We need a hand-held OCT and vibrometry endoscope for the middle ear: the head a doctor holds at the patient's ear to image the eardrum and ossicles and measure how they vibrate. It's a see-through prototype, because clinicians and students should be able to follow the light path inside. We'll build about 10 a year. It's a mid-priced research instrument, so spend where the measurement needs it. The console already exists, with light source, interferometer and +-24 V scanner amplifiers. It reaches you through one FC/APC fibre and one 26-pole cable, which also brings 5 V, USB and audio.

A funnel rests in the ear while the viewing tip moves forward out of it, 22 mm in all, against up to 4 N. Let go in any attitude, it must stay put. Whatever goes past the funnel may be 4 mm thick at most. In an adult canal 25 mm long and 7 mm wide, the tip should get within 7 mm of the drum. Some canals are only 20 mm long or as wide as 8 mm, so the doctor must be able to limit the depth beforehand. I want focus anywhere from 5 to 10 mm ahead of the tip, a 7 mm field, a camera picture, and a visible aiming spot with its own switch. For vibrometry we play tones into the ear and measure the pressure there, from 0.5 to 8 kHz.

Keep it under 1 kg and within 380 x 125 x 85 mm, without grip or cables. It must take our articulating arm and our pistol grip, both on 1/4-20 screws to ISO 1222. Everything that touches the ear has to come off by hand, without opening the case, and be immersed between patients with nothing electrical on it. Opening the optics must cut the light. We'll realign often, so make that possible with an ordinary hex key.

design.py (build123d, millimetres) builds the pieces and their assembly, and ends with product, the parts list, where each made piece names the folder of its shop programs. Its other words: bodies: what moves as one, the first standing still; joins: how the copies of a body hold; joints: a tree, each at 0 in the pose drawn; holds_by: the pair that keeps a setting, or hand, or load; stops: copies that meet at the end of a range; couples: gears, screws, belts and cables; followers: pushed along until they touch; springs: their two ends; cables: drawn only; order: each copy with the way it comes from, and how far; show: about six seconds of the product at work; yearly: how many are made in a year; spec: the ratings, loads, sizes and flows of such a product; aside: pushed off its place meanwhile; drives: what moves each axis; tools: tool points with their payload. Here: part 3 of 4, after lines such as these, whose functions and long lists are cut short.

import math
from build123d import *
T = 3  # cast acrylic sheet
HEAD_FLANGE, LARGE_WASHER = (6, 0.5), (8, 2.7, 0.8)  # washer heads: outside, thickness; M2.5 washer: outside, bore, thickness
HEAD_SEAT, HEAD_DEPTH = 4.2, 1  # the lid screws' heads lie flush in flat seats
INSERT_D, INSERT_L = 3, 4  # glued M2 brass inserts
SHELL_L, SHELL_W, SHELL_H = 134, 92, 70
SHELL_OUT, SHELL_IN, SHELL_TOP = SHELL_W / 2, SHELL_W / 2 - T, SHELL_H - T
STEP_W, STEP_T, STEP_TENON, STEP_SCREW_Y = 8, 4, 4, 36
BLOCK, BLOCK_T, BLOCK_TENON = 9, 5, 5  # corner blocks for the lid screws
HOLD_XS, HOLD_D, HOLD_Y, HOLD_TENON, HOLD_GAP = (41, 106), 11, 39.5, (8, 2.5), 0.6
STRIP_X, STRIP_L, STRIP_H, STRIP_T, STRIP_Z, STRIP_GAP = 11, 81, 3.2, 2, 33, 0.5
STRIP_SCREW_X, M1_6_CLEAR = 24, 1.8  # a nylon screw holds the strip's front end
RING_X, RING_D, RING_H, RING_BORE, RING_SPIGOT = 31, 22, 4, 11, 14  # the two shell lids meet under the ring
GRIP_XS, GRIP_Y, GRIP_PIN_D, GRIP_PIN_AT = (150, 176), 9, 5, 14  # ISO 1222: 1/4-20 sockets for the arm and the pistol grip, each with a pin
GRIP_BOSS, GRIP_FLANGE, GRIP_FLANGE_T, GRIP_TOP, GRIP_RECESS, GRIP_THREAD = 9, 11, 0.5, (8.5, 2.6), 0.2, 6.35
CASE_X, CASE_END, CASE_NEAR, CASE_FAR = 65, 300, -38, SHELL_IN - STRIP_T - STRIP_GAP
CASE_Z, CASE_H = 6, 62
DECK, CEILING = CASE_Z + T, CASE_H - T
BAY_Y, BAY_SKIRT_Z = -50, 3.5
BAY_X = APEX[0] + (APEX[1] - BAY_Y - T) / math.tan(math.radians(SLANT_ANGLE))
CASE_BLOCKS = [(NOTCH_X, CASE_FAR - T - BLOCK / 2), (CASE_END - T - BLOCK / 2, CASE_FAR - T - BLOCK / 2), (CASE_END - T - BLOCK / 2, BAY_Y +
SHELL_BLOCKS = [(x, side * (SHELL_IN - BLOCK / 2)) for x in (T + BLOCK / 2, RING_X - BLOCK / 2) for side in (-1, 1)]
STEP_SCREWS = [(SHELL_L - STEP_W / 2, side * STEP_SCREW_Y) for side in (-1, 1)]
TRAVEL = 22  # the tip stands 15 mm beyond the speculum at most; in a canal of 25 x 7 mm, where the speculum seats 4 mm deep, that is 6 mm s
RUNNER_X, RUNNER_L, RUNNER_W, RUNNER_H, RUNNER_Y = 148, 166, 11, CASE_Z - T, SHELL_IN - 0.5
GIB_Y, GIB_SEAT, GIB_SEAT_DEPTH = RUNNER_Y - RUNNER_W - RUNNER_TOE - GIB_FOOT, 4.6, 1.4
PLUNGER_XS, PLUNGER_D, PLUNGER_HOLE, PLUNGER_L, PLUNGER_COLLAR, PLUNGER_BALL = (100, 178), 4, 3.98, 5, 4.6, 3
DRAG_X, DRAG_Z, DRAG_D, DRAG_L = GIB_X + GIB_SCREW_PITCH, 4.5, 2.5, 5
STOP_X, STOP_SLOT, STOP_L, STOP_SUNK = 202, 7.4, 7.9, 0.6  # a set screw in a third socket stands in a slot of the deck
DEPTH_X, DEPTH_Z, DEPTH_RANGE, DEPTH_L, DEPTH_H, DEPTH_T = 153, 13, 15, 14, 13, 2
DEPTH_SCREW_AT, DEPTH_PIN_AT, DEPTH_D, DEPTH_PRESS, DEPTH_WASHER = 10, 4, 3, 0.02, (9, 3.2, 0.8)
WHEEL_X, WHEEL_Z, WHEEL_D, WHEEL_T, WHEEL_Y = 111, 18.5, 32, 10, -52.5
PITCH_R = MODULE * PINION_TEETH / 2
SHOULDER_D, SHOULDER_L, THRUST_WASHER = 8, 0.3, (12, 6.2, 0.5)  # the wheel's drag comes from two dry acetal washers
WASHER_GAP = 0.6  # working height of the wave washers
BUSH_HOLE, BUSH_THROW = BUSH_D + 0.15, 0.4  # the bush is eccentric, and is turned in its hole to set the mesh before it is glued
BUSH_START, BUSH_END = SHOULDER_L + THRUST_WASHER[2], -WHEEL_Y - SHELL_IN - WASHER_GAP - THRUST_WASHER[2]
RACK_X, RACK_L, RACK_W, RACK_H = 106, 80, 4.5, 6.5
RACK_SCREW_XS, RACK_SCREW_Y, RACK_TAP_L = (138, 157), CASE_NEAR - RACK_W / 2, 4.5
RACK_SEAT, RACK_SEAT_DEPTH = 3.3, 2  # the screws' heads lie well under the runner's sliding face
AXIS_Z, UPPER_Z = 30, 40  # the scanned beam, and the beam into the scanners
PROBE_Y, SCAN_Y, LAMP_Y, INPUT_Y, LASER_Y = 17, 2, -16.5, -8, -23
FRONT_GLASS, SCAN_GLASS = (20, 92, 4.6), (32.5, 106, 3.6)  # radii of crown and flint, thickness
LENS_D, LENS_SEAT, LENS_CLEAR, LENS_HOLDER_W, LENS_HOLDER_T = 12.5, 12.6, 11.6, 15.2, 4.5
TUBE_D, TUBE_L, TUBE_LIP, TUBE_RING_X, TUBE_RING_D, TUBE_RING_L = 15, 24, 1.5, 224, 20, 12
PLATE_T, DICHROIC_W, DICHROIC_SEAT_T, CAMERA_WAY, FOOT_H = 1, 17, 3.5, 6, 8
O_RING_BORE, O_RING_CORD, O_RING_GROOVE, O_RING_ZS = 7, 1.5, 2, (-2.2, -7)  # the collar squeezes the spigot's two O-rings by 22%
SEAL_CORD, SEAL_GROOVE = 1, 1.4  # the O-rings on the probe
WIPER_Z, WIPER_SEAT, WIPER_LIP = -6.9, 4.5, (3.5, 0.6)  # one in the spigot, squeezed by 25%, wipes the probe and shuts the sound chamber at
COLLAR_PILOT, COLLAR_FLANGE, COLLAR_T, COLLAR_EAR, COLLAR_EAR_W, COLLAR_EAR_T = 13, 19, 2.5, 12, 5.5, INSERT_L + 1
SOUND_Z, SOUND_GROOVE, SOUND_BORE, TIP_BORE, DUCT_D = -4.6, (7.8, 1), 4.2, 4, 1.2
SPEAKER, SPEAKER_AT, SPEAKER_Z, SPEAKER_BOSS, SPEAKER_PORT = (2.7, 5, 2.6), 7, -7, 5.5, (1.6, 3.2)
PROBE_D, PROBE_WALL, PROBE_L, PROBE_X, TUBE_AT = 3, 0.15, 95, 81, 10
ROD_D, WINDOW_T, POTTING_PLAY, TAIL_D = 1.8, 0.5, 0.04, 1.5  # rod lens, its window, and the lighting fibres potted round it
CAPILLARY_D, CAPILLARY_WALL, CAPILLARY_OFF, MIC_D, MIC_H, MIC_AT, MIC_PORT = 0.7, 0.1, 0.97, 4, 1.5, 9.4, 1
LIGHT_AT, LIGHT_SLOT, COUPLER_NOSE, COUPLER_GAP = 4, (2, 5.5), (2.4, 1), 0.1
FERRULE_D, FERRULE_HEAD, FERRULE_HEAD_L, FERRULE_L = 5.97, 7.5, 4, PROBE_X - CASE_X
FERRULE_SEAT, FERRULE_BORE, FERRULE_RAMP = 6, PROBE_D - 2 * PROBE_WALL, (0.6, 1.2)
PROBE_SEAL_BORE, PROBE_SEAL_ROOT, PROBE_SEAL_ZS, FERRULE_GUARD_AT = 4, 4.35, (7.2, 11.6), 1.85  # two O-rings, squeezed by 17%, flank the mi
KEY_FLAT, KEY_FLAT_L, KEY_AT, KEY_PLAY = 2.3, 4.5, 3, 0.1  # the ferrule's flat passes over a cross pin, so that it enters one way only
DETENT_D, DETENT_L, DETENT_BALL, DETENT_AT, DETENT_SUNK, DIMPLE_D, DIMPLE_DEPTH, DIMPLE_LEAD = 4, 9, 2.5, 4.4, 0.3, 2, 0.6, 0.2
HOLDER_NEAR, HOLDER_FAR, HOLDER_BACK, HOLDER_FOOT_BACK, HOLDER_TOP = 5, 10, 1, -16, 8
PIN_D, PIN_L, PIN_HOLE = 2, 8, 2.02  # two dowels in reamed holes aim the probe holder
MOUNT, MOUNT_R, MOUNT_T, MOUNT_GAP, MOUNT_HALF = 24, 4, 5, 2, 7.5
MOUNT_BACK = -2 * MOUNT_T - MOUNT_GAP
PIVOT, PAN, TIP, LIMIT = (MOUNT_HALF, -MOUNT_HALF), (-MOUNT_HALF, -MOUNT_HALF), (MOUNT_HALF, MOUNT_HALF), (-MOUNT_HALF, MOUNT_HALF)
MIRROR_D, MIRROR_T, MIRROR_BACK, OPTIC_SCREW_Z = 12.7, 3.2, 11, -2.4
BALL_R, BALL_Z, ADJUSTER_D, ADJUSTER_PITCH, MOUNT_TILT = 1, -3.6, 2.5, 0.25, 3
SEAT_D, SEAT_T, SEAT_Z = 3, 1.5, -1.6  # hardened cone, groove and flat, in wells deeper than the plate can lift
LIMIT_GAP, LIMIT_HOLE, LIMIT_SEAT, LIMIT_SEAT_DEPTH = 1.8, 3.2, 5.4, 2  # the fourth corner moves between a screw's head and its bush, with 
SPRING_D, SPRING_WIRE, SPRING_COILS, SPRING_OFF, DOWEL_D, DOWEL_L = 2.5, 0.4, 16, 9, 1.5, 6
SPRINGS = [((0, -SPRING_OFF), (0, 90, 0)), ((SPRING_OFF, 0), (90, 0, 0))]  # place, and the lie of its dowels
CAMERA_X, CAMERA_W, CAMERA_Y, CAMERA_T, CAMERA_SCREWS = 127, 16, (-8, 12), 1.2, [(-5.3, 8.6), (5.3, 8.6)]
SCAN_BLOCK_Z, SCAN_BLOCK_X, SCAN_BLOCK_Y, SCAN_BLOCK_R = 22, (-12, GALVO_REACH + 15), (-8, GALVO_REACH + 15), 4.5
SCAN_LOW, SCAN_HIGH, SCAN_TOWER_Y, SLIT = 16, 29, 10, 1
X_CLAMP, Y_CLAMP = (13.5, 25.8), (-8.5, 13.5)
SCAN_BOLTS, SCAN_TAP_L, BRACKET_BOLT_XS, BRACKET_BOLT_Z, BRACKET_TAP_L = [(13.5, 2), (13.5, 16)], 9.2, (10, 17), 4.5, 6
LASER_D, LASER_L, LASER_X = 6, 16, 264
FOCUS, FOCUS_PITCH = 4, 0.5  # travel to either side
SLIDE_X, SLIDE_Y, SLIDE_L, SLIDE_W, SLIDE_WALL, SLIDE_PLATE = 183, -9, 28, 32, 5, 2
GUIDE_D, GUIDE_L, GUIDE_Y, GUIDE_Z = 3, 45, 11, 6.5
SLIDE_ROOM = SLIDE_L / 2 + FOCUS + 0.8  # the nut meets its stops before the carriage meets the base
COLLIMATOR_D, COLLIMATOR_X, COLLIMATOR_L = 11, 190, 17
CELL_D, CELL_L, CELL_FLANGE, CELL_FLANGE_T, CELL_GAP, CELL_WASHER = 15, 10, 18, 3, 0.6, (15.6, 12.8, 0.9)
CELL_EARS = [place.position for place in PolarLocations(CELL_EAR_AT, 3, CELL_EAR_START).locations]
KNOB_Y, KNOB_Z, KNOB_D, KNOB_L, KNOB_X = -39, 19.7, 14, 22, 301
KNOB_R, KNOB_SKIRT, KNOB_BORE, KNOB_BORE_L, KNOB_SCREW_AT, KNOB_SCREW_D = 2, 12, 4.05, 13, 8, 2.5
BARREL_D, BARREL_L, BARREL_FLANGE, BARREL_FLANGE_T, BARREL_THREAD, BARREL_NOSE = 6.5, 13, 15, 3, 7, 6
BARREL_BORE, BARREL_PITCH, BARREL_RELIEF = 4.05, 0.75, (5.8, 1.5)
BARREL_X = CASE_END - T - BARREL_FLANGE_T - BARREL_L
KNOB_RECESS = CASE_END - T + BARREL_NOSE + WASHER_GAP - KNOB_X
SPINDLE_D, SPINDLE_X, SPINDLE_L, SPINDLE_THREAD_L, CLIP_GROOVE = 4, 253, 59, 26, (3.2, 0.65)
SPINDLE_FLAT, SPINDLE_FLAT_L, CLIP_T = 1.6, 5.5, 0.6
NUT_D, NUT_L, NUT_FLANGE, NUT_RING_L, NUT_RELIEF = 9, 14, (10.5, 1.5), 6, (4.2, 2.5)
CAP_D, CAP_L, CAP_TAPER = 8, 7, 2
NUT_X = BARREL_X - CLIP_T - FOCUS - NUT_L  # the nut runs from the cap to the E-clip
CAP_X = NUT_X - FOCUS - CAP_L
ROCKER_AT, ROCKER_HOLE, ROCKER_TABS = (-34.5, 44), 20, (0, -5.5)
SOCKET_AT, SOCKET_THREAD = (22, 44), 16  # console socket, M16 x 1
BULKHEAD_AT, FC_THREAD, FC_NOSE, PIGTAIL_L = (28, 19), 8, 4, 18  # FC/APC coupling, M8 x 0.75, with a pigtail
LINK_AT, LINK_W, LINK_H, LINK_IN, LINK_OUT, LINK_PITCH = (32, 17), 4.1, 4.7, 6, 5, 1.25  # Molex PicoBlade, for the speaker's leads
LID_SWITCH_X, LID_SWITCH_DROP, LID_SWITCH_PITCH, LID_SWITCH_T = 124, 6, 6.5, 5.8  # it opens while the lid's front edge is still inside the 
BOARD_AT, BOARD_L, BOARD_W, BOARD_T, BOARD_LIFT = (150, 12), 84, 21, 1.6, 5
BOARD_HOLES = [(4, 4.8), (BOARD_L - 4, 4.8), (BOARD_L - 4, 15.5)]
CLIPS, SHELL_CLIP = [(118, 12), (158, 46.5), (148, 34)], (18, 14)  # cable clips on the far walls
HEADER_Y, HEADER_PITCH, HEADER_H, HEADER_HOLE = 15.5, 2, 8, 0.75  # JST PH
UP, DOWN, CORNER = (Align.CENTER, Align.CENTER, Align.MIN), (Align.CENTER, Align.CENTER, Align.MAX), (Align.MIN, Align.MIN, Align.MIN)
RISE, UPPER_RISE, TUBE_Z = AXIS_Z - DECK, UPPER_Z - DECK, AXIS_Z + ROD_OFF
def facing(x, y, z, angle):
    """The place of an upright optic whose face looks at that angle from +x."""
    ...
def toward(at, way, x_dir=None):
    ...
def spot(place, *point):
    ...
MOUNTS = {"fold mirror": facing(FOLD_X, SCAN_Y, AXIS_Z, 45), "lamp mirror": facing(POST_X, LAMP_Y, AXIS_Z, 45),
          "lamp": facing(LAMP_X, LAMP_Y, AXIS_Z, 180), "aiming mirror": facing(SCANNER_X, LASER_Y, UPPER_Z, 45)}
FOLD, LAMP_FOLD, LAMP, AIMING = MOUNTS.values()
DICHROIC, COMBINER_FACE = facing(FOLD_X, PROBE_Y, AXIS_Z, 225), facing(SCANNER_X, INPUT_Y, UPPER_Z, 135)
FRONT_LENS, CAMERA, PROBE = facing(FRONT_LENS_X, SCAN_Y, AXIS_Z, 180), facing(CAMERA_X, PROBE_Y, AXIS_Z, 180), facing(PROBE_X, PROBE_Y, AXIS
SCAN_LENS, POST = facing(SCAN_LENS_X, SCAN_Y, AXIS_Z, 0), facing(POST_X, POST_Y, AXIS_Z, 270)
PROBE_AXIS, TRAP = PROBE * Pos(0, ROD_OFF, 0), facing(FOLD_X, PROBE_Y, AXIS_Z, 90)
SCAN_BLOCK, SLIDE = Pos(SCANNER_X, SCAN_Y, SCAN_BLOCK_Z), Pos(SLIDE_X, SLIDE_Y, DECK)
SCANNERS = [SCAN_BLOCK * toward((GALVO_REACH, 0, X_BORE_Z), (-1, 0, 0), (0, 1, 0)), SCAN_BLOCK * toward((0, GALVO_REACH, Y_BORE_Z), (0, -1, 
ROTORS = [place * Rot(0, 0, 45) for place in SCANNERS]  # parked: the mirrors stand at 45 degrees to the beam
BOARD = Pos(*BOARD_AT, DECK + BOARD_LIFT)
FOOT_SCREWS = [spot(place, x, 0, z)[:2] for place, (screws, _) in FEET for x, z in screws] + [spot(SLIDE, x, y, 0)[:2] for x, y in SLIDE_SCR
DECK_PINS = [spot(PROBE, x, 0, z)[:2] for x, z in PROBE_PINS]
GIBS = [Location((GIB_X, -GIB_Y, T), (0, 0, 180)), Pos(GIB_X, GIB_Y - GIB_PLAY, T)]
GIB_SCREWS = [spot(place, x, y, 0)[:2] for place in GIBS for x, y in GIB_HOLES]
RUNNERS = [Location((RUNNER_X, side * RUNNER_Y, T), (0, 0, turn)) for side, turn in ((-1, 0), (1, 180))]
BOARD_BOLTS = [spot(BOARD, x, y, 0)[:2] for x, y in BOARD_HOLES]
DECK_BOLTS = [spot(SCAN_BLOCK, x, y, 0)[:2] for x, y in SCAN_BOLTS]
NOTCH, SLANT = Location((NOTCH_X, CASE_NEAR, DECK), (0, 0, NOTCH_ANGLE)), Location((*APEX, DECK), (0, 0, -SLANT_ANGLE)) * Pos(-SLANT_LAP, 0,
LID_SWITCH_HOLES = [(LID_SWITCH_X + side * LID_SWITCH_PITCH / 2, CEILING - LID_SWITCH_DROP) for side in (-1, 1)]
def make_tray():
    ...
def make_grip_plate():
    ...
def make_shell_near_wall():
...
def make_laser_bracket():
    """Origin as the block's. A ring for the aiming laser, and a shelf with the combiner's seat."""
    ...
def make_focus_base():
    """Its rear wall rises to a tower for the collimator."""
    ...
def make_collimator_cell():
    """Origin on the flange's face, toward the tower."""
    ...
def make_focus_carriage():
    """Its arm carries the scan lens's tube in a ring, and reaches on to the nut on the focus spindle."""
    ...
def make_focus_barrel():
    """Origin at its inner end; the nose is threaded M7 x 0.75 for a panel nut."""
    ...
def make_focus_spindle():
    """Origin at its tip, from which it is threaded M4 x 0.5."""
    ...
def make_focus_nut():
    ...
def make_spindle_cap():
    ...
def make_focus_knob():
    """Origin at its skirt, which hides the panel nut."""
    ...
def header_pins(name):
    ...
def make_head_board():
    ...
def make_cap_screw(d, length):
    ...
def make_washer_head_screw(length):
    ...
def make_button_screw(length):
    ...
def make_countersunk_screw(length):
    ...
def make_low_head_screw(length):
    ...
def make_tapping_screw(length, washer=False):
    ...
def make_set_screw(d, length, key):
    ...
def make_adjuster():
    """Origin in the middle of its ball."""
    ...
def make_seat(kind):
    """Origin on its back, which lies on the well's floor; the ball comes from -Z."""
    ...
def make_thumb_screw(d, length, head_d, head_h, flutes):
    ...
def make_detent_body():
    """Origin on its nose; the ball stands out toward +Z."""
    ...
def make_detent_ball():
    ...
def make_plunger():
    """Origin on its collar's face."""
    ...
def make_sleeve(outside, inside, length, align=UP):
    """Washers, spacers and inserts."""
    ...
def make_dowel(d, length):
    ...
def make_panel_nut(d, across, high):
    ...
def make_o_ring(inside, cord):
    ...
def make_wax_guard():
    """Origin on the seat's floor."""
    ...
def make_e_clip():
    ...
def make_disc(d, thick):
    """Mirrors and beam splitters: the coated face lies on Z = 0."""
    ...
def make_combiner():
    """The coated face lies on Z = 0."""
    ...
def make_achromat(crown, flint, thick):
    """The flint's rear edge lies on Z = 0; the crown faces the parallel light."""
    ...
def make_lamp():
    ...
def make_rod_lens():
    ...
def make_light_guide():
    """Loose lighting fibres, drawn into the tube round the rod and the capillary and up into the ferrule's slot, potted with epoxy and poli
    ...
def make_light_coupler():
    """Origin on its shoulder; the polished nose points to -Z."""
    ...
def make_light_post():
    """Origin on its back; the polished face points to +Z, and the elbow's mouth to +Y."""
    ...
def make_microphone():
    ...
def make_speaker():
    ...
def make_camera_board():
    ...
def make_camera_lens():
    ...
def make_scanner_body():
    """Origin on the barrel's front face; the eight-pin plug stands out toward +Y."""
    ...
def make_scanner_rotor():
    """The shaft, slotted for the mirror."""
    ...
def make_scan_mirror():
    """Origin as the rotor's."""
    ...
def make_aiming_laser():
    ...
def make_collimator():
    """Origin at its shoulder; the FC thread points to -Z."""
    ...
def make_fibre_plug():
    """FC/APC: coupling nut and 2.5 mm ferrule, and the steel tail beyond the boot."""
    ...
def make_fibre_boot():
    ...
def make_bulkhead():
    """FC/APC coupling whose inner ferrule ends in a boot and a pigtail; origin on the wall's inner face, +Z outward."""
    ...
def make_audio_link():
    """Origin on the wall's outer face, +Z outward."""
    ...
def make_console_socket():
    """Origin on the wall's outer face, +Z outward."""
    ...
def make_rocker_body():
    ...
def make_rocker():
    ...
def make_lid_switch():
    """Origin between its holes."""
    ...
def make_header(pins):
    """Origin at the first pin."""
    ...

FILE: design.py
# ================================================================ assembly
WHEEL_AXLE = toward((WHEEL_X, -SHELL_IN, WHEEL_Z), (0, -1, 0), (0, 0, -1))  # a tooth points down
NOSE = facing(0, PROBE_Y, TUBE_Z, 180)
COLLIMATOR, CELL = [facing(x, INPUT_Y, UPPER_Z, 0) for x in (COLLIMATOR_X, SLIDE_X + SLIDE_ROOM - CELL_GAP)]
FIBRE_END, BULKHEAD, LINK = facing(COLLIMATOR_X, INPUT_Y, UPPER_Z, 180), facing(CASE_END - T, *BULKHEAD_AT, 0), facing(CASE_X, *LINK_AT, 180)
ROCKER, LID_SWITCH = facing(CASE_END, *ROCKER_AT, 0), facing(LID_SWITCH_X, CASE_FAR - T - LID_SWITCH_T, CEILING - LID_SWITCH_DROP, 90)
MICROPHONE, EARPHONE = PROBE_AXIS * toward((0, HOLDER_TOP - MIC_H, MIC_AT), (0, -1, 0), (1, 0, 0)), NOSE * Pos(0, -SPEAKER_AT, SPEAKER_Z)
LIGHT_COUPLER = PROBE_AXIS * toward((0, COUPLER_SEAT, LIGHT_AT), (0, 1, 0))
DETENT = PROBE_AXIS * toward((-FERRULE_SEAT / 2 - DETENT_SUNK, 0, DETENT_AT), (1, 0, 0))
DIMPLE_FLANK = math.atan2(DIMPLE_DEPTH, DIMPLE_D / 2)
BALL_AT = FERRULE_D / 2 - DIMPLE_DEPTH + DETENT_BALL / 2 / math.cos(DIMPLE_FLANK) + DIMPLE_LEAD * math.tan(DIMPLE_FLANK)
GUARD_SEATS = [NOSE * toward((0, -SPECULUM_GUARD_AT, SOUND_Z), (0, -1, 0)), PROBE_AXIS * toward((0, FERRULE_GUARD_AT, MIC_AT), (0, 1, 0))]
CLAMP_SEATS = [place * toward((0, MOUNT / 2, OPTIC_SCREW_Z), (0, 1, 0)) for place in MOUNTS.values()] + [Pos(TUBE_RING_X, SCAN_Y, AXIS_Z + clamp_top(TUBE_D))]
CLAMP_LIFTS = [MIRROR_D / 2 + 6 - MOUNT / 2] * len(MOUNTS) + [1]  # how far each M2 x 6 screw's head stands off its insert
INSERT_SEATS = CLAMP_SEATS + [CELL * Pos(ear.X, ear.Y, CELL_GAP + SLIDE_WALL) for ear in CELL_EARS] + [
    NOSE * Location((side * COLLAR_EAR, 0, -T - COLLAR_EAR_T), (180, 0, 0)) for side in (-1, 1)]
on_block = lambda x, y, top: Location((x, y, top - BLOCK_T), (0, 0, 0 if y > 0 else 180))
side_wall = lambda y, x=0, z=0: toward((x, y, z), (0, -1, 0), (1, 0, 0))
end_wall = lambda x, y=0, z=0: toward((x, y, z), (1, 0, 0), (0, 1, 0))
on_spindle = lambda x: toward((x, KNOB_Y, KNOB_Z), (1, 0, 0), (0, 0, -1))
from_below = lambda x, y, z: Location((x, y, z), (180, 0, 0))

if __name__ == "__main__":
    block, tab, runner, gib, bush, limit_bush, adjuster = make_corner_block(), make_hold_down_tab(), make_runner(), make_gib(), make_adjuster_bush(), make_limit_bush(), make_adjuster()
    frame, plate, spring, dowel, mirror = make_mount_frame(), make_mount_plate(), make_mount_spring(), make_dowel(DOWEL_D, DOWEL_L), make_disc(MIRROR_D, MIRROR_T)
    cone, groove, flat = make_seat("cone"), make_seat("groove"), make_seat("flat")
    scanner, rotor, socket, plunger, pin = make_scanner_body(), make_scanner_rotor(), make_grip_socket(), make_plunger(), make_dowel(PIN_D, PIN_L)
    lid_screw, gib_screw, tapping_screw, m2_screw, sunk_screw = make_low_head_screw(6), make_low_head_screw(4), make_tapping_screw(9.5, True), make_cap_screw(2, 6), make_countersunk_screw(8)
    button_screw, bracket_screw, riser_screw, rack_screw = make_button_screw(12), make_button_screw(8), make_button_screw(25), make_cap_screw(1.6, 5)
    insert, standoff, guide = make_sleeve(INSERT_D, 2, INSERT_L, DOWN), make_panel_nut(2.5, 5, BOARD_LIFT), make_dowel(GUIDE_D, GUIDE_L)
    large_washer, thrust_washer = make_sleeve(*LARGE_WASHER), make_sleeve(*THRUST_WASHER)
    clamp_screw, camera_screw, collar_screw, header = make_cap_screw(2.5, 16), make_tapping_screw(6.5), make_washer_head_screw(8), make_header(2)
    scan_mirror, m2_nut, board_nut, switch_screw, clip = make_scan_mirror(), make_panel_nut(2, 4, 1.6), make_panel_nut(2.5, 5, 2), make_cap_screw(2, 12), make_cable_clip()
    o_ring, probe_seal, guard = make_o_ring(O_RING_BORE, O_RING_CORD), make_o_ring(PROBE_SEAL_BORE, SEAL_CORD), make_wax_guard()
    on_depth_screw = toward((DEPTH_X - DEPTH_SCREW_AT, SHELL_OUT, DEPTH_Z), (0, 1, 0))
    on_board = lambda name: BOARD * Pos(*header_pins(name)[0], BOARD_T)
    assembly = Compound(children=[
        Location() * make_tray(),  # Tray-1
        Location() * make_grip_plate(),  # Grip plate-1
        side_wall(-SHELL_IN) * make_shell_near_wall(),  # Shell near wall-1
        side_wall(SHELL_OUT) * make_shell_far_wall(),  # Shell far wall-1
        end_wall(0) * make_shell_front_wall(),  # Shell front wall-1
        Pos(SHELL_L - STEP_W / 2, 0, SHELL_TOP - STEP_T) * make_step_strip(),  # Step strip-1
        Pos(0, 0, SHELL_TOP) * make_front_lid(),  # Front lid-1
        Pos(RING_X, 0, SHELL_TOP) * make_shell_lid(),  # Shell lid-1
        *[on_block(x, y, SHELL_TOP) * block for x, y in SHELL_BLOCKS],  # Corner block
        *[Pos(x, y, SHELL_H - HEAD_DEPTH) * lid_screw for x, y in SHELL_BLOCKS + STEP_SCREWS],  # Lid screw
        *[Location((x, side * SHELL_IN, SHELL_TOP), (0, 0, turn)) * tab for side, turn in ((-1, 0), (1, 180)) for x in HOLD_XS],  # Hold-down tab
        side_wall(SHELL_IN, STRIP_X, STRIP_Z) * make_guide_strip(),  # Guide strip-1
        side_wall(SHELL_IN - STRIP_T, STRIP_SCREW_X, STRIP_Z) * make_cap_screw(1.6, 5),  # Strip screw-1
        *[place * gib for place in GIBS],  # Gib
        *[from_below(x, y, GIB_SEAT_DEPTH) * gib_screw for x, y in GIB_SCREWS],  # Gib screw
        *[side_wall(-SHELL_IN, x, DRAG_Z) * plunger for x in PLUNGER_XS],  # Plunger
        side_wall(SHELL_IN, DEPTH_X, DEPTH_Z) * make_depth_stop(),  # Depth stop-1
        side_wall(SHELL_IN - DEPTH_T + 4, DEPTH_X - DEPTH_PIN_AT, DEPTH_Z) * make_dowel(DEPTH_D, 4),  # Depth pin-1
        on_depth_screw * make_sleeve(*DEPTH_WASHER),  # Depth washer-1
        on_depth_screw * Pos(0, 0, DEPTH_WASHER[2]) * make_thumb_screw(DEPTH_D, 6, 12, 2.5, 24),  # Depth screw-1
        Pos(RING_X, PROBE_Y, SHELL_H) * make_top_ring(),  # Top ring-1
        *[Pos(x, GRIP_Y, T) * socket for x in (*GRIP_XS, STOP_X)],  # Grip socket
        from_below(STOP_X, GRIP_Y, STOP_SUNK) * make_set_screw(GRIP_THREAD, STOP_L, 3.2),  # Stop screw-1
        NOSE * make_speculum_collar(),  # Speculum collar-1
        *[NOSE * Pos(0, 0, z) * o_ring for z in O_RING_ZS],  # O-ring
        NOSE * make_speculum(),  # Speculum-1
        NOSE * Pos(0, 0, WIPER_Z) * make_o_ring(PROBE_D, SEAL_CORD),  # Wiper ring-1
        NOSE * make_probe_sleeve(),  # Probe sleeve-1
        *[seat * guard for seat in GUARD_SEATS],  # Wax guard
        *[NOSE * Pos(side * COLLAR_EAR, 0, 0) * collar_screw for side in (-1, 1)],  # Collar screw
        WHEEL_AXLE * Pos(0, BUSH_THROW, 0) * make_wheel_bush(),  # Wheel bush-1
        WHEEL_AXLE * make_pinion(),  # Pinion-1
        *[WHEEL_AXLE * Pos(0, 0, z) * thrust_washer for z in (SHOULDER_L, BUSH_END)],  # Thrust washer
        WHEEL_AXLE * Pos(0, 0, BUSH_END + THRUST_WASHER[2]) * make_sleeve(12, 6.4, WASHER_GAP),  # Wheel wave washer-1
        WHEEL_AXLE * Pos(0, 0, -WHEEL_Y - SHELL_IN) * make_wheel(),  # Thumbwheel-1
        WHEEL_AXLE * Pos(0, 0, WHEEL_T - WHEEL_Y - SHELL_IN) * sunk_screw,  # Wheel screw-1
        Pos(DRAG_X, -SHELL_IN, 0) * make_drag_bracket(),  # Drag bracket-1
        side_wall(-RUNNER_Y - DRAG_L, DRAG_X, DRAG_Z) * make_thumb_screw(DRAG_D, DRAG_L, 8.8, 3, 16),  # Drag screw-1
        Pos(CASE_X, 0, CASE_Z) * make_deck(),  # Deck-1
        *[place * runner for place in RUNNERS],  # Runner
        Pos(RACK_X, RACK_SCREW_Y, CASE_Z) * make_rack(),  # Rack-1
        *[from_below(x, RACK_SCREW_Y, T + RACK_SEAT_DEPTH) * rack_screw for x in RACK_SCREW_XS],  # Rack screw
        side_wall(CASE_NEAR + T, CASE_X, DECK) * make_case_near_wall(),  # Case near wall-1
        side_wall(CASE_FAR, CASE_X, DECK) * make_case_far_wall(),  # Case far wall-1
        end_wall(CASE_X, CASE_NEAR + T, DECK) * make_case_front_wall(),  # Case front wall-1
        end_wall(CASE_END - T, BAY_Y + T, DECK) * make_case_rear_wall(),  # Case rear wall-1
        NOTCH * make_notch_wall(),  # Notch wall-1
        SLANT * make_slant_wall(),  # Slant wall-1
        side_wall(BAY_Y + T, BAY_X, BAY_SKIRT_Z) * make_bay_wall(),  # Bay wall-1
        Pos(BAY_X, BAY_Y + T, DECK) * make_bay_floor(),  # Bay floor-1
        *[on_block(x, y, CEILING) * block for x, y in CASE_BLOCKS],  # Corner block
        Pos(CASE_X, 0, CEILING) * make_case_lid(),  # Case lid-1
        *[Pos(x, y, CASE_H - HEAD_DEPTH) * lid_screw for x, y in CASE_BLOCKS],  # Lid screw
        *[place * frame for place in (FOLD, LAMP_FOLD, LAMP)],  # Mount frame
        AIMING * make_tall_mount_frame(),  # Tall mount frame-1
        *[place * plate for place in MOUNTS.values()],  # Mount plate
        *[place * Pos(*PIVOT, SEAT_Z) * cone for place in MOUNTS.values()],  # Cone seat
        *[place * Pos(*PAN, SEAT_Z) * groove for place in MOUNTS.values()],  # Groove seat
        *[place * Pos(*TIP, SEAT_Z) * flat for place in MOUNTS.values()],  # Flat seat
        *[place * Pos(*at, MOUNT_BACK) * bush for place in MOUNTS.values() for at in (PIVOT, PAN, TIP)],  # Adjuster bush
        *[place * Pos(*LIMIT, MOUNT_BACK) * limit_bush for place in MOUNTS.values()],  # Limit bush
        *[place * Pos(*at, BALL_Z) * adjuster for place in MOUNTS.values() for at in (PIVOT, PAN, TIP)],  # Adjuster
        *[place * Pos(*LIMIT, LIMIT_GAP - LIMIT_SEAT_DEPTH) * button_screw for place in MOUNTS.values()],  # Limit screw
        *[place * Location((*at, MOUNT_BACK - SPRING_WIRE / 2), (0, 0, lie[1])) * spring for place in MOUNTS.values() for at, lie in SPRINGS],  # Mount spring
        *[place * Location((*at, z), lie) * Pos(0, 0, -DOWEL_L / 2) * dowel for place in MOUNTS.values() for z in (MOUNT_BACK + DOWEL_D / 2, -DOWEL_D / 2) for at, lie in SPRINGS],  # Spring dowel
        *[place * mirror for place in (FOLD, LAMP_FOLD, AIMING)],  # Mirror
        LAMP * make_lamp(),  # Lamp-1
        *[seat * insert for seat in INSERT_SEATS],  # Insert
        *[seat * Pos(0, 0, lift) * m2_screw for seat, lift in zip(CLAMP_SEATS, CLAMP_LIFTS)],  # Optic screw
        *[from_below(x, y, CASE_Z) * tapping_screw for x, y in FOOT_SCREWS],  # Tapping screw
        DICHROIC * make_disc(LENS_D, PLATE_T),  # Dichroic-1
        FRONT_LENS * make_lens_holder(),  # Lens holder-1
        FRONT_LENS * make_achromat(*FRONT_GLASS),  # Front achromat-1
        SCAN_LENS * make_achromat(*SCAN_GLASS),  # Scan achromat-1
        SCAN_LENS * make_lens_tube(),  # Lens tube-1
        CAMERA * make_camera_bracket(),  # Camera bracket-1
        CAMERA * make_camera_board(),  # Camera board-1
        CAMERA * make_camera_lens(),  # Camera lens-1
        *[CAMERA * Pos(x, y, 0) * camera_screw for x, y in CAMERA_SCREWS],  # Camera screw
        PROBE * make_probe_holder(),  # Probe holder-1
        *[Pos(x, y, CASE_Z) * pin for x, y in DECK_PINS],  # Holder pin
        PROBE * toward((PIN_L / 2, KEY_PIN_Y, KEY_AT), (-1, 0, 0)) * pin,  # Key pin-1
        DETENT * make_detent_body(),  # Probe detent-1
        PROBE_AXIS * Pos(-BALL_AT, 0, DETENT_AT) * make_detent_ball(),  # Probe detent ball-1
        TRAP * make_beam_trap(),  # Beam trap-1
        PROBE_AXIS * make_probe_ferrule(),  # Probe ferrule-1
        *[PROBE_AXIS * Pos(0, 0, z) * probe_seal for z in PROBE_SEAL_ZS],  # Probe seal
        PROBE_AXIS * make_probe_tube(),  # Probe tube-1
        PROBE_AXIS * Pos(0, CAPILLARY_OFF, 0) * make_sound_tube(),  # Sound tube-1
        PROBE_AXIS * make_light_guide(),  # Light guide-1
        PROBE * make_rod_lens(),  # Rod lens-1
        PROBE * Pos(0, 0, PROBE_L) * make_disc(ROD_D, WINDOW_T),  # Tip window-1
        LIGHT_COUPLER * make_light_coupler(),  # Light coupler-1
        POST * make_light_post(),  # Light post-1
        MICROPHONE * make_microphone(),  # Microphone-1
        EARPHONE * make_speaker(),  # Speaker-1
        LINK * make_audio_link(),  # Audio link-1
        SCAN_BLOCK * make_scanner_riser(),  # Scanner riser-1
        SCAN_BLOCK * make_scanner_block(),  # Scanner block-1
        *[from_below(x, y, CASE_Z) * large_washer for x, y in DECK_BOLTS],  # Riser washer
        *[from_below(x, y, CASE_Z - LARGE_WASHER[2]) * riser_screw for x, y in DECK_BOLTS],  # Riser screw
        *[place * scanner for place in SCANNERS],  # Scanner body
        *[place * rotor for place in ROTORS],  # Scanner rotor
        *[place * scan_mirror for place in ROTORS],  # Scan mirror
        SCAN_BLOCK * toward((X_CLAMP[0], SCAN_BLOCK_Y[0], X_CLAMP[1]), (0, -1, 0)) * clamp_screw,  # Clamp screw-1
        SCAN_BLOCK * Pos(*Y_CLAMP, SCAN_LOW) * clamp_screw,  # Clamp screw-2
        SCAN_BLOCK * make_laser_bracket(),  # Laser bracket-1
        *[SCAN_BLOCK * toward((x, SCAN_BLOCK_Y[0] - T, BRACKET_BOLT_Z), (0, -1, 0)) * bracket_screw for x in BRACKET_BOLT_XS],  # Bracket screw
        toward((LASER_X, LASER_Y, UPPER_Z), (1, 0, 0)) * make_aiming_laser(),  # Aiming laser-1
        COMBINER_FACE * make_combiner(),  # Combiner-1
        SLIDE * make_focus_base(),  # Focus base-1
        *[SLIDE * toward((-GUIDE_L / 2, side * GUIDE_Y, GUIDE_Z), (1, 0, 0)) * guide for side in (-1, 1)],  # Guide rod
        SLIDE * make_focus_carriage(),  # Focus carriage-1
        COLLIMATOR * make_collimator(),  # Collimator-1
        CELL * make_collimator_cell(),  # Collimator cell-1
        CELL * Pos(0, 0, CELL_GAP - CELL_WASHER[2]) * make_sleeve(*CELL_WASHER),  # Cell wave washer-1
        *[CELL * from_below(ear.X, ear.Y, -CELL_FLANGE_T) * sunk_screw for ear in CELL_EARS],  # Cell screw
        FIBRE_END * make_fibre_plug(),  # Fibre plug-1
        FIBRE_END * make_fibre_boot(),  # Fibre boot-1
        on_spindle(NUT_X) * make_focus_nut(),  # Focus nut-1
        on_spindle(BARREL_X) * make_focus_barrel(),  # Focus barrel-1
        on_spindle(CASE_END) * make_panel_nut(BARREL_THREAD, 10, 2),  # Barrel nut-1
        on_spindle(SPINDLE_X) * make_focus_spindle(),  # Focus spindle-1
        on_spindle(BARREL_X - CLIP_T) * make_e_clip(),  # E-clip-1
        on_spindle(CAP_X) * make_spindle_cap(),  # Spindle cap-1
        on_spindle(KNOB_X + KNOB_RECESS - WASHER_GAP) * make_sleeve(9, 4.3, WASHER_GAP),  # Knob wave washer-1
        on_spindle(KNOB_X) * make_focus_knob(),  # Focus knob-1
        on_spindle(KNOB_X) * toward((SPINDLE_FLAT + 5, 0, KNOB_SCREW_AT), (1, 0, 0)) * make_set_screw(KNOB_SCREW_D, 5, 1.3),  # Knob set screw-1
        BULKHEAD * make_bulkhead(),  # Fibre bulkhead-1
        BULKHEAD * Pos(0, 0, T) * make_panel_nut(FC_THREAD, 10, 2),  # Bulkhead nut-1
        facing(CASE_END, *SOCKET_AT, 0) * make_console_socket(),  # Console socket-1
        facing(CASE_END - T, *SOCKET_AT, 180) * make_panel_nut(SOCKET_THREAD, 19, 2.5),  # Socket nut-1
        ROCKER * make_rocker_body(),  # Laser switch-1
        ROCKER * make_rocker(),  # Laser switch rocker-1
        LID_SWITCH * make_lid_switch(),  # Lid switch-1
        *[toward((x, CASE_FAR, z), (0, 1, 0)) * switch_screw for x, z in LID_SWITCH_HOLES],  # Switch screw
        *[side_wall(CASE_FAR - T - LID_SWITCH_T, x, z) * m2_nut for x, z in LID_SWITCH_HOLES],  # M2 nut
        *[side_wall(y, x, z) * clip for y, (x, z) in [*[(CASE_FAR - T, at) for at in CLIPS], (SHELL_IN, SHELL_CLIP)]],  # Cable clip
        *[from_below(x, y, CASE_Z) * button_screw for x, y in BOARD_BOLTS],  # Board screw
        *[Pos(x, y, DECK) * standoff for x, y in BOARD_BOLTS],  # Standoff
        BOARD * make_head_board(),  # Head board-1
        *[BOARD * Pos(x, y, BOARD_T) * board_nut for x, y in BOARD_HOLES],  # Board nut
        *[on_board(name) * header for name in ("lamp", "rocker")],  # Two-pin plug
        on_board("lid") * make_header(3),  # Lid plug-1
        on_board("laser") * make_header(5),  # Laser plug-1
        on_board("audio") * make_header(4),  # Audio plug-1
        on_board("console") * make_header(7),  # Console plug-1
    ])

# ================================================================ product
def copies(piece, *numbers):
    return [f"{piece}-{n}" for n in numbers]


def span(piece, first, last):
    return copies(piece, *range(first, last + 1))


def made(name, material, finish, **more):
    return {name: {"folder": name.lower().replace(" ", "_").replace("-", "_"), "material": material, "finish": finish, **more}}


def unit(name, bought, material, finish, grams, *threads):
    return {name: {"bought": bought, "material": material, "finish": finish, "grams": grams, **({"threads": list(threads)} if threads else {})}}


def thread(male, d, pitch, start, end):
    return {"male": male, "d": d, "pitch": pitch, "from": [0, 0, start], "to": [0, 0, end]}


def put(names, way, travel=70):
    return {"put": [names] if isinstance(names, str) else names, "from": list(way), "travel": travel}


def group(name, first, *steps):
    return {"group": name, "steps": [{"put": [first] if isinstance(first, str) else first}, *steps]}


def lead(d, finish, *points, first="case", held=1, start=None, end=None):
    """A cable through points of the sliding case; its first points may be held by another body."""
    ways = [Vector(points[min(k + 1, len(points) - 1)]) - Vector(points[max(k - 1, 0)]) for k in range(len(points))]
    ways[0], ways[-1] = Vector(start or ways[0]), Vector(end or ways[-1])
    return {"d": d, "finish": finish,
            "through": [[first if k < held else "case", list(point), [round(v, 3) for v in way.normalized()]] for k, (point, way) in enumerate(zip(points, ways))]}


def twin(d, finish, terminals, points, pins, end=(0, 0, -1), **more):
    """Two cores side by side, from two terminals to two pins of a plug."""
    return [lead(d, finish, terminal, *[tuple(round(v + side * 0.35 * d, 2) for v in point) for point in points], pin, end=end, **more)
            for side, terminal, pin in zip((-1, 1), terminals, pins)]


def plug_pair(name, first=0):
    return [plug_top(name, first + k) for k in (0, 1)]


def link_pair(z):
    return [spot(LINK, 0, (0.5 - k) * LINK_PITCH, z) for k in (0, 1)]


def plug_top(name, pin=None):
    pins = header_pins(name)
    return spot(BOARD, pins[pin][0] if pin is not None else (pins[0][0] + pins[-1][0]) / 2, HEADER_Y - 0.5, BOARD_T + HEADER_H)


ABOVE, BELOW, FRONT, REAR, NEAR, FAR = (0, 0, 1), (0, 0, -1), (-1, 0, 0), (1, 0, 0), (0, -1, 0), (0, 1, 0)
BLUE, CLEAR, FROSTED, BLACK, STEEL = "#0f6fd6 plastic", "clear", "#dcd9d4 plastic", "black plastic", "stainless steel"
WHEEL_TURN, KNOB_TURN = math.degrees(TRAVEL / PITCH_R), 360 * FOCUS / FOCUS_PITCH
ADJUSTER_TURN = 1100  # degrees to either side, for 3 degrees of tilt
FRAMES = span("Mount frame", 1, 3) + ["Tall mount frame-1"]
OPTICS = ["Mirror-1", "Mirror-2", "Lamp-1", "Mirror-3"]
mount_bodies, mount_joins, mount_joints, mount_followers, mount_springs, mount_groups = {}, [], [], [], [], []

for k, (name, place) in enumerate(MOUNTS.items()):
    its_plate, its_screws, its_dowels = f"Mount plate-{k + 1}", span("Adjuster", 3 * k + 1, 3 * k + 3), span("Spring dowel", 4 * k + 1, 4 * k + 4)
    its_bushes, its_seats = [*span("Adjuster bush", 3 * k + 1, 3 * k + 3), f"Limit bush-{k + 1}"], [f"{kind} seat-{k + 1}" for kind in ("Cone", "Groove", "Flat")]
    its_springs, its_insert, its_clamp = span("Mount spring", 2 * k + 1, 2 * k + 2), f"Insert-{k + 1}", f"Optic screw-{k + 1}"
    out = [round(v, 4) for v in Plane(place).z_dir]
    back = [-v for v in out]
    mount_bodies |= {name: [its_plate, OPTICS[k], its_insert, its_clamp, *its_seats, *its_dowels[2:]], f"{name} pan screw": [its_screws[1]], f"{name} tip screw": [its_screws[2]]}
    mount_joins += [[d, FRAMES[k], "glue"] for d in its_bushes + its_dowels[:2]] + [[d, its_plate, "glue"] for d in [*its_dowels[2:], *its_seats, its_insert]]
    # the groove seat leaves the plate no turn but its play
    mount_joints += [{"name": name, "type": "ball", "on": "case", "moves": name, "at": spot(place, *PIVOT, BALL_Z), "axis": out,
                      "range": {"tilt": [-MOUNT_TILT, MOUNT_TILT], "lean": [-MOUNT_TILT, MOUNT_TILT], "turn": [-0.3, 0.3]}}]
    # working range: backed out further, a screw leaves its bush; pivot and limit screws are set once, with thread locker, so they have no joint
    mount_joints += [{"name": f"{name} {way}", "type": "screw", "on": "case", "moves": f"{name} {way} screw", "at": spot(place, *at, BALL_Z), "axis": out, "pitch": ADJUSTER_PITCH,
                      "range": [-ADJUSTER_TURN, ADJUSTER_TURN]} for way, at in (("pan", PAN), ("tip", TIP))]
    seats = (("tilt", 1, 1), ("lean", 2, -1)) if place is LAMP else (("lean", 1, 1), ("tilt", 2, 1))
    mount_followers += [{"joint": f"{name}.{swing}", "between": [its_seats[n], its_screws[n]], "toward": sense} for swing, n, sense in seats]
    mount_springs += [{"copy": copy, "from": ["case", spot(place, *at, MOUNT_BACK - SPRING_WIRE / 2)], "to": [name, spot(place, *at, SPRING_WIRE / 2)]} for copy, (at, _) in zip(its_springs, SPRINGS)]
    mount_groups += [group(f"{name} plate", its_plate, put(its_seats, back), put(its_insert, ABOVE), put(OPTICS[k], out), put(its_clamp, ABOVE)),
                     group(f"{name} mount", FRAMES[k], put(its_bushes, back), put(its_screws, back), put(f"@{name} plate", out), put(f"Limit screw-{k + 1}", out),
                           put(its_dowels[:2], back), put(its_springs, out), put(its_dowels[2:], out))]  # each spring is hooked on and stretched

product = {
    "name": "Middle-ear OCT and vibrometry endoscope",
    "yearly": 10,
    "pieces": {
        **{k: v for name in ("Tray", "Shell near wall", "Shell far wall", "Shell front wall", "Step strip", "Front lid", "Shell lid", "Corner block", "Deck", "Case near wall", "Case far wall",
                             "Case front wall", "Case rear wall", "Notch wall", "Slant wall", "Bay wall", "Bay floor", "Case lid") for k, v in made(name, "acrylic", CLEAR).items()},
        **{k: v for name in ("Hold-down tab", "Top ring", "Speculum collar", "Speculum", "Probe sleeve", "Thumbwheel") for k, v in made(name, "resin", BLUE).items()},
        **{k: v for name in ("Mount frame", "Tall mount frame", "Mount plate", "Lens holder", "Scanner riser", "Focus base", "Collimator cell",
                             "Focus carriage") for k, v in made(name, "resin", FROSTED).items()},
        **made("Probe holder", "resin", FROSTED, inside="matt black paint"),
        **made("Beam trap", "resin", FROSTED, inside="matt black paint"),
        **made("Drag bracket", "stainless steel 303", STEEL),
        **made("Guide strip", "acrylic", "#c0283c plastic"),
        **made("Grip plate", "aluminium 6061-T6", "aluminium"),
        **made("Gib", "aluminium 6061-T6", "aluminium"),
        **made("Depth stop", "stainless steel 304", STEEL),
        **made("Probe ferrule", "aluminium 6061-T6", "#4f78dc anodised aluminium"),
        **made("Camera bracket", "resin", BLACK),
        **made("Laser bracket", "resin", "#9a9c9e plastic"),
        **made("Runner", "PA12", "white plastic"),
        **made("Cable clip", "PA12", "white plastic"),
        **made("Rack", "acetal (POM)", BLUE),
        **made("Wheel bush", "brass C360", "brass"),
        **made("Adjuster bush", "brass C360", "#4f78dc paint"),
        **made("Limit bush", "brass C360", "#4f78dc paint"),
        **made("Focus knob", "acetal (POM)", BLACK),
        **made("Pinion", "stainless steel 303", STEEL),
        **made("Focus barrel", "brass C360", "brass"),
        **made("Grip socket", "stainless steel 303", STEEL),
        **made("Lens tube", "aluminium 6061-T6", "black anodised aluminium"),
        **made("Scanner block", "aluminium 6061-T6", "black anodised aluminium"),
        **made("Focus nut", "phosphor bronze", "bronze", threads=[thread(False, SPINDLE_D, FOCUS_PITCH, 0, NUT_L - NUT_RELIEF[1])]),
        **made("Focus spindle", "stainless steel 303", STEEL, threads=[thread(True, SPINDLE_D, FOCUS_PITCH, 0, SPINDLE_THREAD_L)]),
        **made("Spindle cap", "stainless steel 303", STEEL, threads=[thread(False, SPINDLE_D, FOCUS_PITCH, 0, CAP_L)]),
        **made("Probe tube", "stainless steel 304", STEEL),
        **made("Sound tube", "stainless steel 304", STEEL),
        **made("Mount spring", "stainless steel 304", STEEL),
        **made("Head board", "FR4", "black"),
        **{name: {"bought": size, "finish": STEEL} for name, size in {
            "Wheel screw": "ISO10642 M2x8", "Cell screw": "ISO10642 M2x8", "Switch screw": "ISO4762 M2x12", "Rack screw": "ISO4762 M1.6x5", "Limit screw": "ISO7380 M2.5x12",
            "Clamp screw": "ISO4762 M2.5x16", "Board screw": "ISO7380 M2.5x12", "Bracket screw": "ISO7380 M2.5x8", "Riser screw": "ISO7380 M2.5x25", "Knob set screw": "ISO4026 M2.5x5",
            "Camera screw": "TAPPING 2.2x6.5", "M2 nut": "ISO4032 M2", "Board nut": "ISO4032 M2.5",
            "Spring dowel": "ISO2338 1.5x6", "Holder pin": "ISO2338 2x8", "Key pin": "ISO2338 2x8", "Depth pin": "ISO2338 3x4", "Guide rod": "ISO2338 3x45", "E-clip": "DIN6799 3.2"}.items()},
        **{name: {"bought": size, "material": "silicone"} for name, size in {"O-ring": "ORING 7x1.5", "Wiper ring": "ORING 3x1", "Probe seal": "ORING 4x1"}.items()},
        **unit("Wax guard", "hearing-aid wax guard 1.8 x 1, with oil-repellent mesh", "TPE", "white plastic", 0.001),
        **unit("Probe detent", "smooth ball plunger 4 x 9 without collar, stainless, stroke 0.8, 4 to 9 N", STEEL, STEEL, 0.7),
        **unit("Probe detent ball", "smooth ball plunger 4 x 9 without collar, stainless, stroke 0.8, 4 to 9 N", "stainless steel 420", STEEL, 0.064),
        **unit("Lid screw", "low-head socket screw M2 x 6, clear polycarbonate", "PC", CLEAR, 0.03, thread(True, 2, 0.4, 0, -6)),
        **unit("Gib screw", "low-head socket screw M2 x 4, stainless", STEEL, STEEL, 0.16, thread(True, 2, 0.4, 0, -4)),
        **unit("Collar screw", "washer-head socket screw M2 x 8, head 6, stainless", STEEL, STEEL, 0.38, thread(True, 2, 0.4, 0, -8)),
        **unit("Tapping screw", "thread-forming screw for plastics 2.2 x 9.5, washer head 6, stainless", STEEL, STEEL, 0.42, thread(True, 2.2, -0.8, 0, -9.5)),
        **unit("Optic screw", "socket cap screw M2 x 6, nylon", "PA6", "white plastic", 0.04, thread(True, 2, 0.4, 0, -6)),
        **unit("Strip screw", "socket cap screw M1.6 x 5, nylon", "PA6", "white plastic", 0.02, thread(True, 1.6, 0.35, 0, -5)),
        **unit("Depth screw", "knurled thumb screw M3 x 6, low, head 12 x 2.5", "stainless steel 303", STEEL, 2.4, thread(True, DEPTH_D, 0.5, 0, -6)),
        **unit("Depth washer", "large or penny washer ISO7093 M3, 9 x 0.8", STEEL, STEEL, 0.35),
        **unit("Riser washer", "large washer DIN 9021 M2.5, 8 x 0.8", STEEL, STEEL, 0.28),
        **unit("Thrust washer", "thrust washer 6.2 x 12 x 0.5, acetal", "acetal (POM)", "white plastic", 0.06),
        **unit("Plunger", "smooth ball plunger 4 x 5 with collar, acetal, stroke 0.8, 2.5 to 6.5 N", "acetal (POM)", "white plastic", 0.08),
        **unit("Stop screw", "socket set screw 1/4-20 x 5/16, stainless, with locking patch", STEEL, STEEL, 1.4, thread(True, GRIP_THREAD, 1.27, 0, -STOP_L)),
        **unit("Insert", "glue-in threaded insert M2, 3 x 4, brass", "brass", "brass", 0.13, thread(False, 2, 0.4, 0, -INSERT_L)),
        **unit("Wheel wave washer", "wave spring washer 6.4 x 12 x 0.2, stainless, free height 1.3, 40 N at 0.6", "stainless spring steel 301", STEEL, 0.13),
        **unit("Cell wave washer", "wave spring washer for bearing 625, 15.6 x 12.8 x 0.2, free height 1.9, 20 N at 0.9", "spring steel", "blackened steel", 0.1),
        **unit("Knob wave washer", "wave spring washer 4.3 x 9 x 0.15, stainless, free height 1.2, 10 N at 0.6", "stainless spring steel 301", STEEL, 0.06),
        **unit("Adjuster", "ball-tipped fine adjustment screw M2.5x0.25 x 12", STEEL, STEEL, 0.4, thread(True, ADJUSTER_D, ADJUSTER_PITCH, -1.2, -11.2)),
        **{k: v for kind in ("Cone", "Groove", "Flat") for k, v in unit(f"{kind} seat", f"hardened kinematic seat 3 mm, {kind.lower()}", "stainless steel 420", STEEL, 0.07).items()},
        **unit("Drag screw", "knurled thumb screw M2.5 x 5, steel, with nylon head and tip", STEEL, "white plastic", 0.4, thread(True, DRAG_D, 0.45, 0, -DRAG_L)),
        **unit("Barrel nut", "thin panel nut M7x0.75, hexagon 10, 2 thick, brass", "brass", "brass", 0.8, thread(False, BARREL_THREAD, BARREL_PITCH, 0, 2)),
        **unit("Bulkhead nut", "thin panel nut M8x0.75, hexagon 10, 2 thick, brass", "brass", "nickel", 0.6, thread(False, FC_THREAD, 0.75, 0, 2)),
        **unit("Socket nut", "thin panel nut M16x1, hexagon 19, 2.5 thick, brass", "brass", "blackened steel", 2.3, thread(False, SOCKET_THREAD, 1, 0, 2.5)),
        **unit("Standoff", "hexagon standoff M2.5 x 5, female-female, 5 across flats, brass", "brass", "brass", 0.76, thread(False, 2.5, 0.45, 0, BOARD_LIFT)),
        **unit("Mirror", "protected silver mirror 12.7 x 3.2", "glass", "#b4b6ba plastic", 0.9),
        **unit("Dichroic", "dichroic mirror 12.5 x 1, reflects 1310 nm; of visible light it reflects 30% and passes 70%", "glass", "clear glass", 0.3),
        **unit("Combiner", "short-pass dichroic mirror 950 nm, 8 x 8 x 1", "glass", "clear glass", 0.15),
        **unit("Front achromat", "achromatic doublet 12.5 mm, f 40 mm, coated 650-1350 nm", "glass", "clear glass", 1.3),
        **unit("Scan achromat", "achromatic doublet 12.5 mm, f 60 mm, coated 650-1350 nm", "glass", "clear glass", 1),
        **unit("Rod lens", "GRIN relay and objective rod lens 1.8 x 94.5, coated, working distance 8 mm", "glass", "clear glass", 0.7),
        **unit("Tip window", "sapphire window 1.8 x 0.5", "glass", "clear glass", 0.01),
        **unit("Light guide", "glass fibre bundle for a 3 mm endoscope", "glass", "clear glass", 0.6),
        **unit("Light post", "polished right-angle end ferrule 4 x 4.5 with a 2 mm elbow of radius 5, for a 1.5 mm fibre bundle", STEEL, STEEL, 0.5),
        **unit("Light coupler", "polished end ferrule 4 x 4.5 with a 2.4 nose, for a 1.5 mm fibre bundle", STEEL, STEEL, 0.4),
        **unit("Lamp", "white LED lamp module 12.7 mm with condenser, focus 21 mm, 3 V 0.2 W", "aluminium", "aluminium", 1.8),
        **unit("Microphone", "pre-wired miniature electret microphone, 4 mm, 2 V", "aluminium", "aluminium", 0.05),
        **unit("Speaker", "balanced-armature speaker 5 x 2.7 x 2.6, 50 ohm, 5 mW", STEEL, STEEL, 0.15),
        **unit("Camera board", "USB camera module 16 x 20, 1/3 inch, with M12 lens f 16 F1.6 and polariser, 5 V 0.5 W", "FR4", "#2f7d5b plastic", 1.5),
        **unit("Camera lens", "USB camera module 16 x 20, 1/3 inch, with M12 lens f 16 F1.6 and polariser, 5 V 0.5 W", "aluminium", "aluminium", 5),
        **unit("Scanner body", "galvanometer scanner motor 9.5 mm with position detector, 1.84 mN m/A, 1.85 A", "steel", "blackened steel", 11.7),
        **unit("Scanner rotor", "galvanometer scanner motor 9.5 mm with position detector, 1.84 mN m/A, 1.85 A", "steel", STEEL, 0.7),
        **unit("Scan mirror", "silver-coated silicon scan mirror, 3 mm aperture, 7 x 8.4 x 1", "glass", "chrome", 0.1),
        **unit("Aiming laser", "laser diode module 650 nm 1 mW with driver, 6 x 16, 3.3 V 0.07 W", "brass", "brass", 2),
        **unit("Collimator", "fibre collimator, FC/APC, 1310 nm, beam 1.8 mm, 11 mm", "aluminium", "black anodised aluminium", 5, thread(True, FC_THREAD, 0.75, 0, -FC_NOSE)),
        **unit("Fibre plug", "FC/APC plug of a single-mode pigtail", "brass", "nickel", 4, thread(False, FC_THREAD, 0.75, 0, FC_NOSE)),
        **unit("Fibre boot", "FC/APC plug of a single-mode pigtail", "TPE", BLACK, 0.3),
        **unit("Fibre bulkhead", "FC/APC bulkhead coupling M8x0.75 with a single-mode pigtail", "brass", "nickel", 5, thread(True, FC_THREAD, 0.75, 0, T + 2 + FC_NOSE)),
        **unit("Console socket", "keyed push-pull circular connector, panel socket M16x1, 26 pins, 2 A", "brass", BLACK, 14, thread(True, SOCKET_THREAD, 1, 0, -12)),
        **unit("Laser switch", "round rocker switch, hole 20, on-off, 6 A 250 V", "PA6", BLACK, 4.1),
        **unit("Laser switch rocker", "round rocker switch, hole 20, on-off, 6 A 250 V", "PC", BLACK, 1.6),
        **unit("Lid switch", "subminiature lever microswitch 12.8 x 6.5 x 5.8, 1 A 125 V", "PBT", "light grey plastic", 0.6),
        **unit("Audio link", "Molex PicoBlade wire-to-wire connector, socket and plug, 2 pins, 1 A", "PA6", "white plastic", 0.12),
        **unit("Two-pin plug", "JST PH connector, header and plug, 2 pins, 2 A", "PA6", "white plastic", 0.2),
        **unit("Lid plug", "JST PH connector, header and plug, 3 pins, 2 A", "PA6", "white plastic", 0.28),
        **unit("Laser plug", "JST PH connector, header and plug, 5 pins, 2 A", "PA6", "white plastic", 0.43),
        **unit("Audio plug", "JST PH connector, header and plug, 4 pins, 2 A", "PA6", "white plastic", 0.35),
        **unit("Console plug", "JST PH connector, header and plug, 7 pins, 2 A", "PA6", "white plastic", 0.6),
    },
    "bodies": {
        "shell": ["Tray-1"],
        "thumbwheel": ["Pinion-1", "Thumbwheel-1", "Wheel screw-1", "Wheel wave washer-1"],
        "depth stop": ["Depth stop-1", "Depth pin-1", "Depth washer-1", "Depth screw-1"],
        "case": ["Deck-1", "Runner-1", "Runner-2", "Rack-1", *span("Rack screw", 1, 2), "Case near wall-1", "Case far wall-1", "Case front wall-1", "Case rear wall-1", "Notch wall-1",
                 "Slant wall-1", "Bay wall-1", "Bay floor-1", *span("Corner block", 5, 7), "Case lid-1", *span("Lid screw", 7, 9), *FRAMES, *span("Adjuster bush", 1, 12),
                 *span("Limit bush", 1, 4), *copies("Adjuster", 1, 4, 7, 10), *span("Limit screw", 1, 4), *span("Mount spring", 1, 8), *copies("Spring dowel", 1, 2, 5, 6, 9, 10, 13, 14),
                 *span("Insert", 6, 8), *span("Tapping screw", 1, 14), "Dichroic-1", "Beam trap-1", "Lens holder-1", "Front achromat-1", "Light post-1",
                 "Camera bracket-1", "Camera board-1", "Camera lens-1", "Camera screw-1", "Camera screw-2", "Probe holder-1", "Holder pin-1", "Holder pin-2",
                 "Key pin-1", "Probe detent-1", "Probe detent ball-1", "Light coupler-1", "Microphone-1", *span("Probe seal", 1, 2), "Wax guard-2", "Sound tube-1",
                 "Probe ferrule-1", "Probe tube-1", "Light guide-1", "Rod lens-1", "Tip window-1", "Audio link-1", "Scanner riser-1", "Scanner block-1", *span("Riser screw", 1, 2),
                 *span("Riser washer", 1, 2), "Scanner body-1", "Scanner body-2", "Clamp screw-1", "Clamp screw-2", "Laser bracket-1", "Bracket screw-1", "Bracket screw-2", "Aiming laser-1",
                 "Combiner-1", "Focus base-1", "Collimator-1", "Collimator cell-1", "Cell wave washer-1", *span("Cell screw", 1, 3), "Fibre plug-1", "Fibre boot-1",
                 *span("Cable clip", 1, 3), "Guide rod-1", "Guide rod-2", "Focus barrel-1", "Barrel nut-1", "Fibre bulkhead-1", "Bulkhead nut-1",
                 "Console socket-1", "Socket nut-1", "Laser switch-1", "Lid switch-1", "Switch screw-1", "Switch screw-2", "M2 nut-1", "M2 nut-2", "Head board-1",
                 *span("Board screw", 1, 3), *span("Standoff", 1, 3), *span("Board nut", 1, 3), *span("Two-pin plug", 1, 2), "Lid plug-1", "Laser plug-1", "Audio plug-1", "Console plug-1"],
        "focus slide": ["Focus carriage-1", "Focus nut-1", "Lens tube-1", "Scan achromat-1", "Insert-5", "Optic screw-5"],
        "focus knob": ["Focus spindle-1", "Focus knob-1", "Knob set screw-1", "Knob wave washer-1", "E-clip-1", "Spindle cap-1"],
        "X mirror": ["Scanner rotor-1", "Scan mirror-1"],
        "Y mirror": ["Scanner rotor-2", "Scan mirror-2"],
        "rocker": ["Laser switch rocker-1"],
        **mount_bodies,
    },
    # glue: acrylic cement between the annealed panels; clear MS polymer along the grip plate; medical epoxy in the probe and the speculum; epoxy or UV adhesive elsewhere; retaining compound on the spindle cap's thread
    # the camera's lens and board are one bought module, and the wheel screw has removable thread locker, which no join names
    "joins": [
        *[[piece, onto, "glue"] for onto, pieces in {
            "Tray-1": ["Shell near wall-1", "Shell far wall-1", "Shell front wall-1"],
            "Grip plate-1": ["Shell near wall-1", "Shell far wall-1", *span("Grip socket", 1, 3)],
            "Shell front wall-1": ["Shell near wall-1", "Shell far wall-1", "Corner block-1", "Corner block-2"],
            "Shell near wall-1": ["Step strip-1", "Corner block-1", "Corner block-3", "Hold-down tab-1", "Hold-down tab-2", "Wheel bush-1"],
            "Shell far wall-1": ["Step strip-1", "Corner block-2", "Corner block-4", "Hold-down tab-3", "Hold-down tab-4", "Guide strip-1", "Cable clip-4"],
            "Speculum collar-1": ["Speaker-1", "Insert-9", "Insert-10"], "Speculum-1": ["Probe sleeve-1"],
            "Deck-1": ["Case near wall-1", "Case far wall-1", "Case front wall-1", "Case rear wall-1", "Notch wall-1", "Slant wall-1", "Bay floor-1", "Runner-1", "Runner-2"],
            "Case near wall-1": ["Case front wall-1", "Notch wall-1"], "Case front wall-1": ["Audio link-1"],
            "Case far wall-1": ["Case front wall-1", "Case rear wall-1", "Corner block-5", "Corner block-6", *span("Cable clip", 1, 3)],
            "Slant wall-1": ["Notch wall-1"], "Front lid-1": ["Top ring-1"], "Scanner rotor-1": ["Scan mirror-1"], "Scanner rotor-2": ["Scan mirror-2"],
            "Bay wall-1": ["Slant wall-1", "Case rear wall-1", "Bay floor-1", "Corner block-7"],
            "Lens holder-1": ["Front achromat-1", "Light post-1"], "Lens tube-1": ["Scan achromat-1"], "Camera board-1": ["Camera lens-1"],
            "Probe holder-1": ["Dichroic-1", "Beam trap-1", "Holder pin-1", "Holder pin-2", "Key pin-1", "Probe detent-1", "Light coupler-1", "Microphone-1"],
            "Probe tube-1": ["Probe ferrule-1", "Light guide-1"], "Light guide-1": ["Rod lens-1", "Tip window-1", "Sound tube-1"],
            "Laser bracket-1": ["Aiming laser-1", "Combiner-1"], "Focus base-1": ["Guide rod-1", "Guide rod-2", *span("Insert", 6, 8)], "Collimator cell-1": ["Collimator-1"],
            "Focus carriage-1": ["Focus nut-1", "Insert-5"], "Focus spindle-1": ["Spindle cap-1"]}.items() for piece in pieces],
        *[[plug_copy, "Head board-1", "solder"] for plug_copy in [*span("Two-pin plug", 1, 2), "Lid plug-1", "Laser plug-1", "Audio plug-1", "Console plug-1"]],
        *[[ring, piece, "press"] for ring in span("O-ring", 1, 2) for piece in ("Speculum-1", "Speculum collar-1")],
        *[[ring, piece, "press"] for ring in span("Probe seal", 1, 2) for piece in ("Probe ferrule-1", "Probe holder-1")],
        ["Wax guard-1", "Speculum-1", "press"], ["Wax guard-2", "Probe ferrule-1", "press"],
        ["Laser switch-1", "Case rear wall-1", "snap"], ["E-clip-1", "Focus spindle-1", "snap"], ["Depth pin-1", "Depth stop-1", "press"],
        *[[plunger_copy, "Shell near wall-1", "press"] for plunger_copy in span("Plunger", 1, 2)],
        ["Scanner body-1", "Scanner block-1", "clamp"], ["Scanner body-2", "Scanner block-1", "clamp"],
        *mount_joins,
    ],
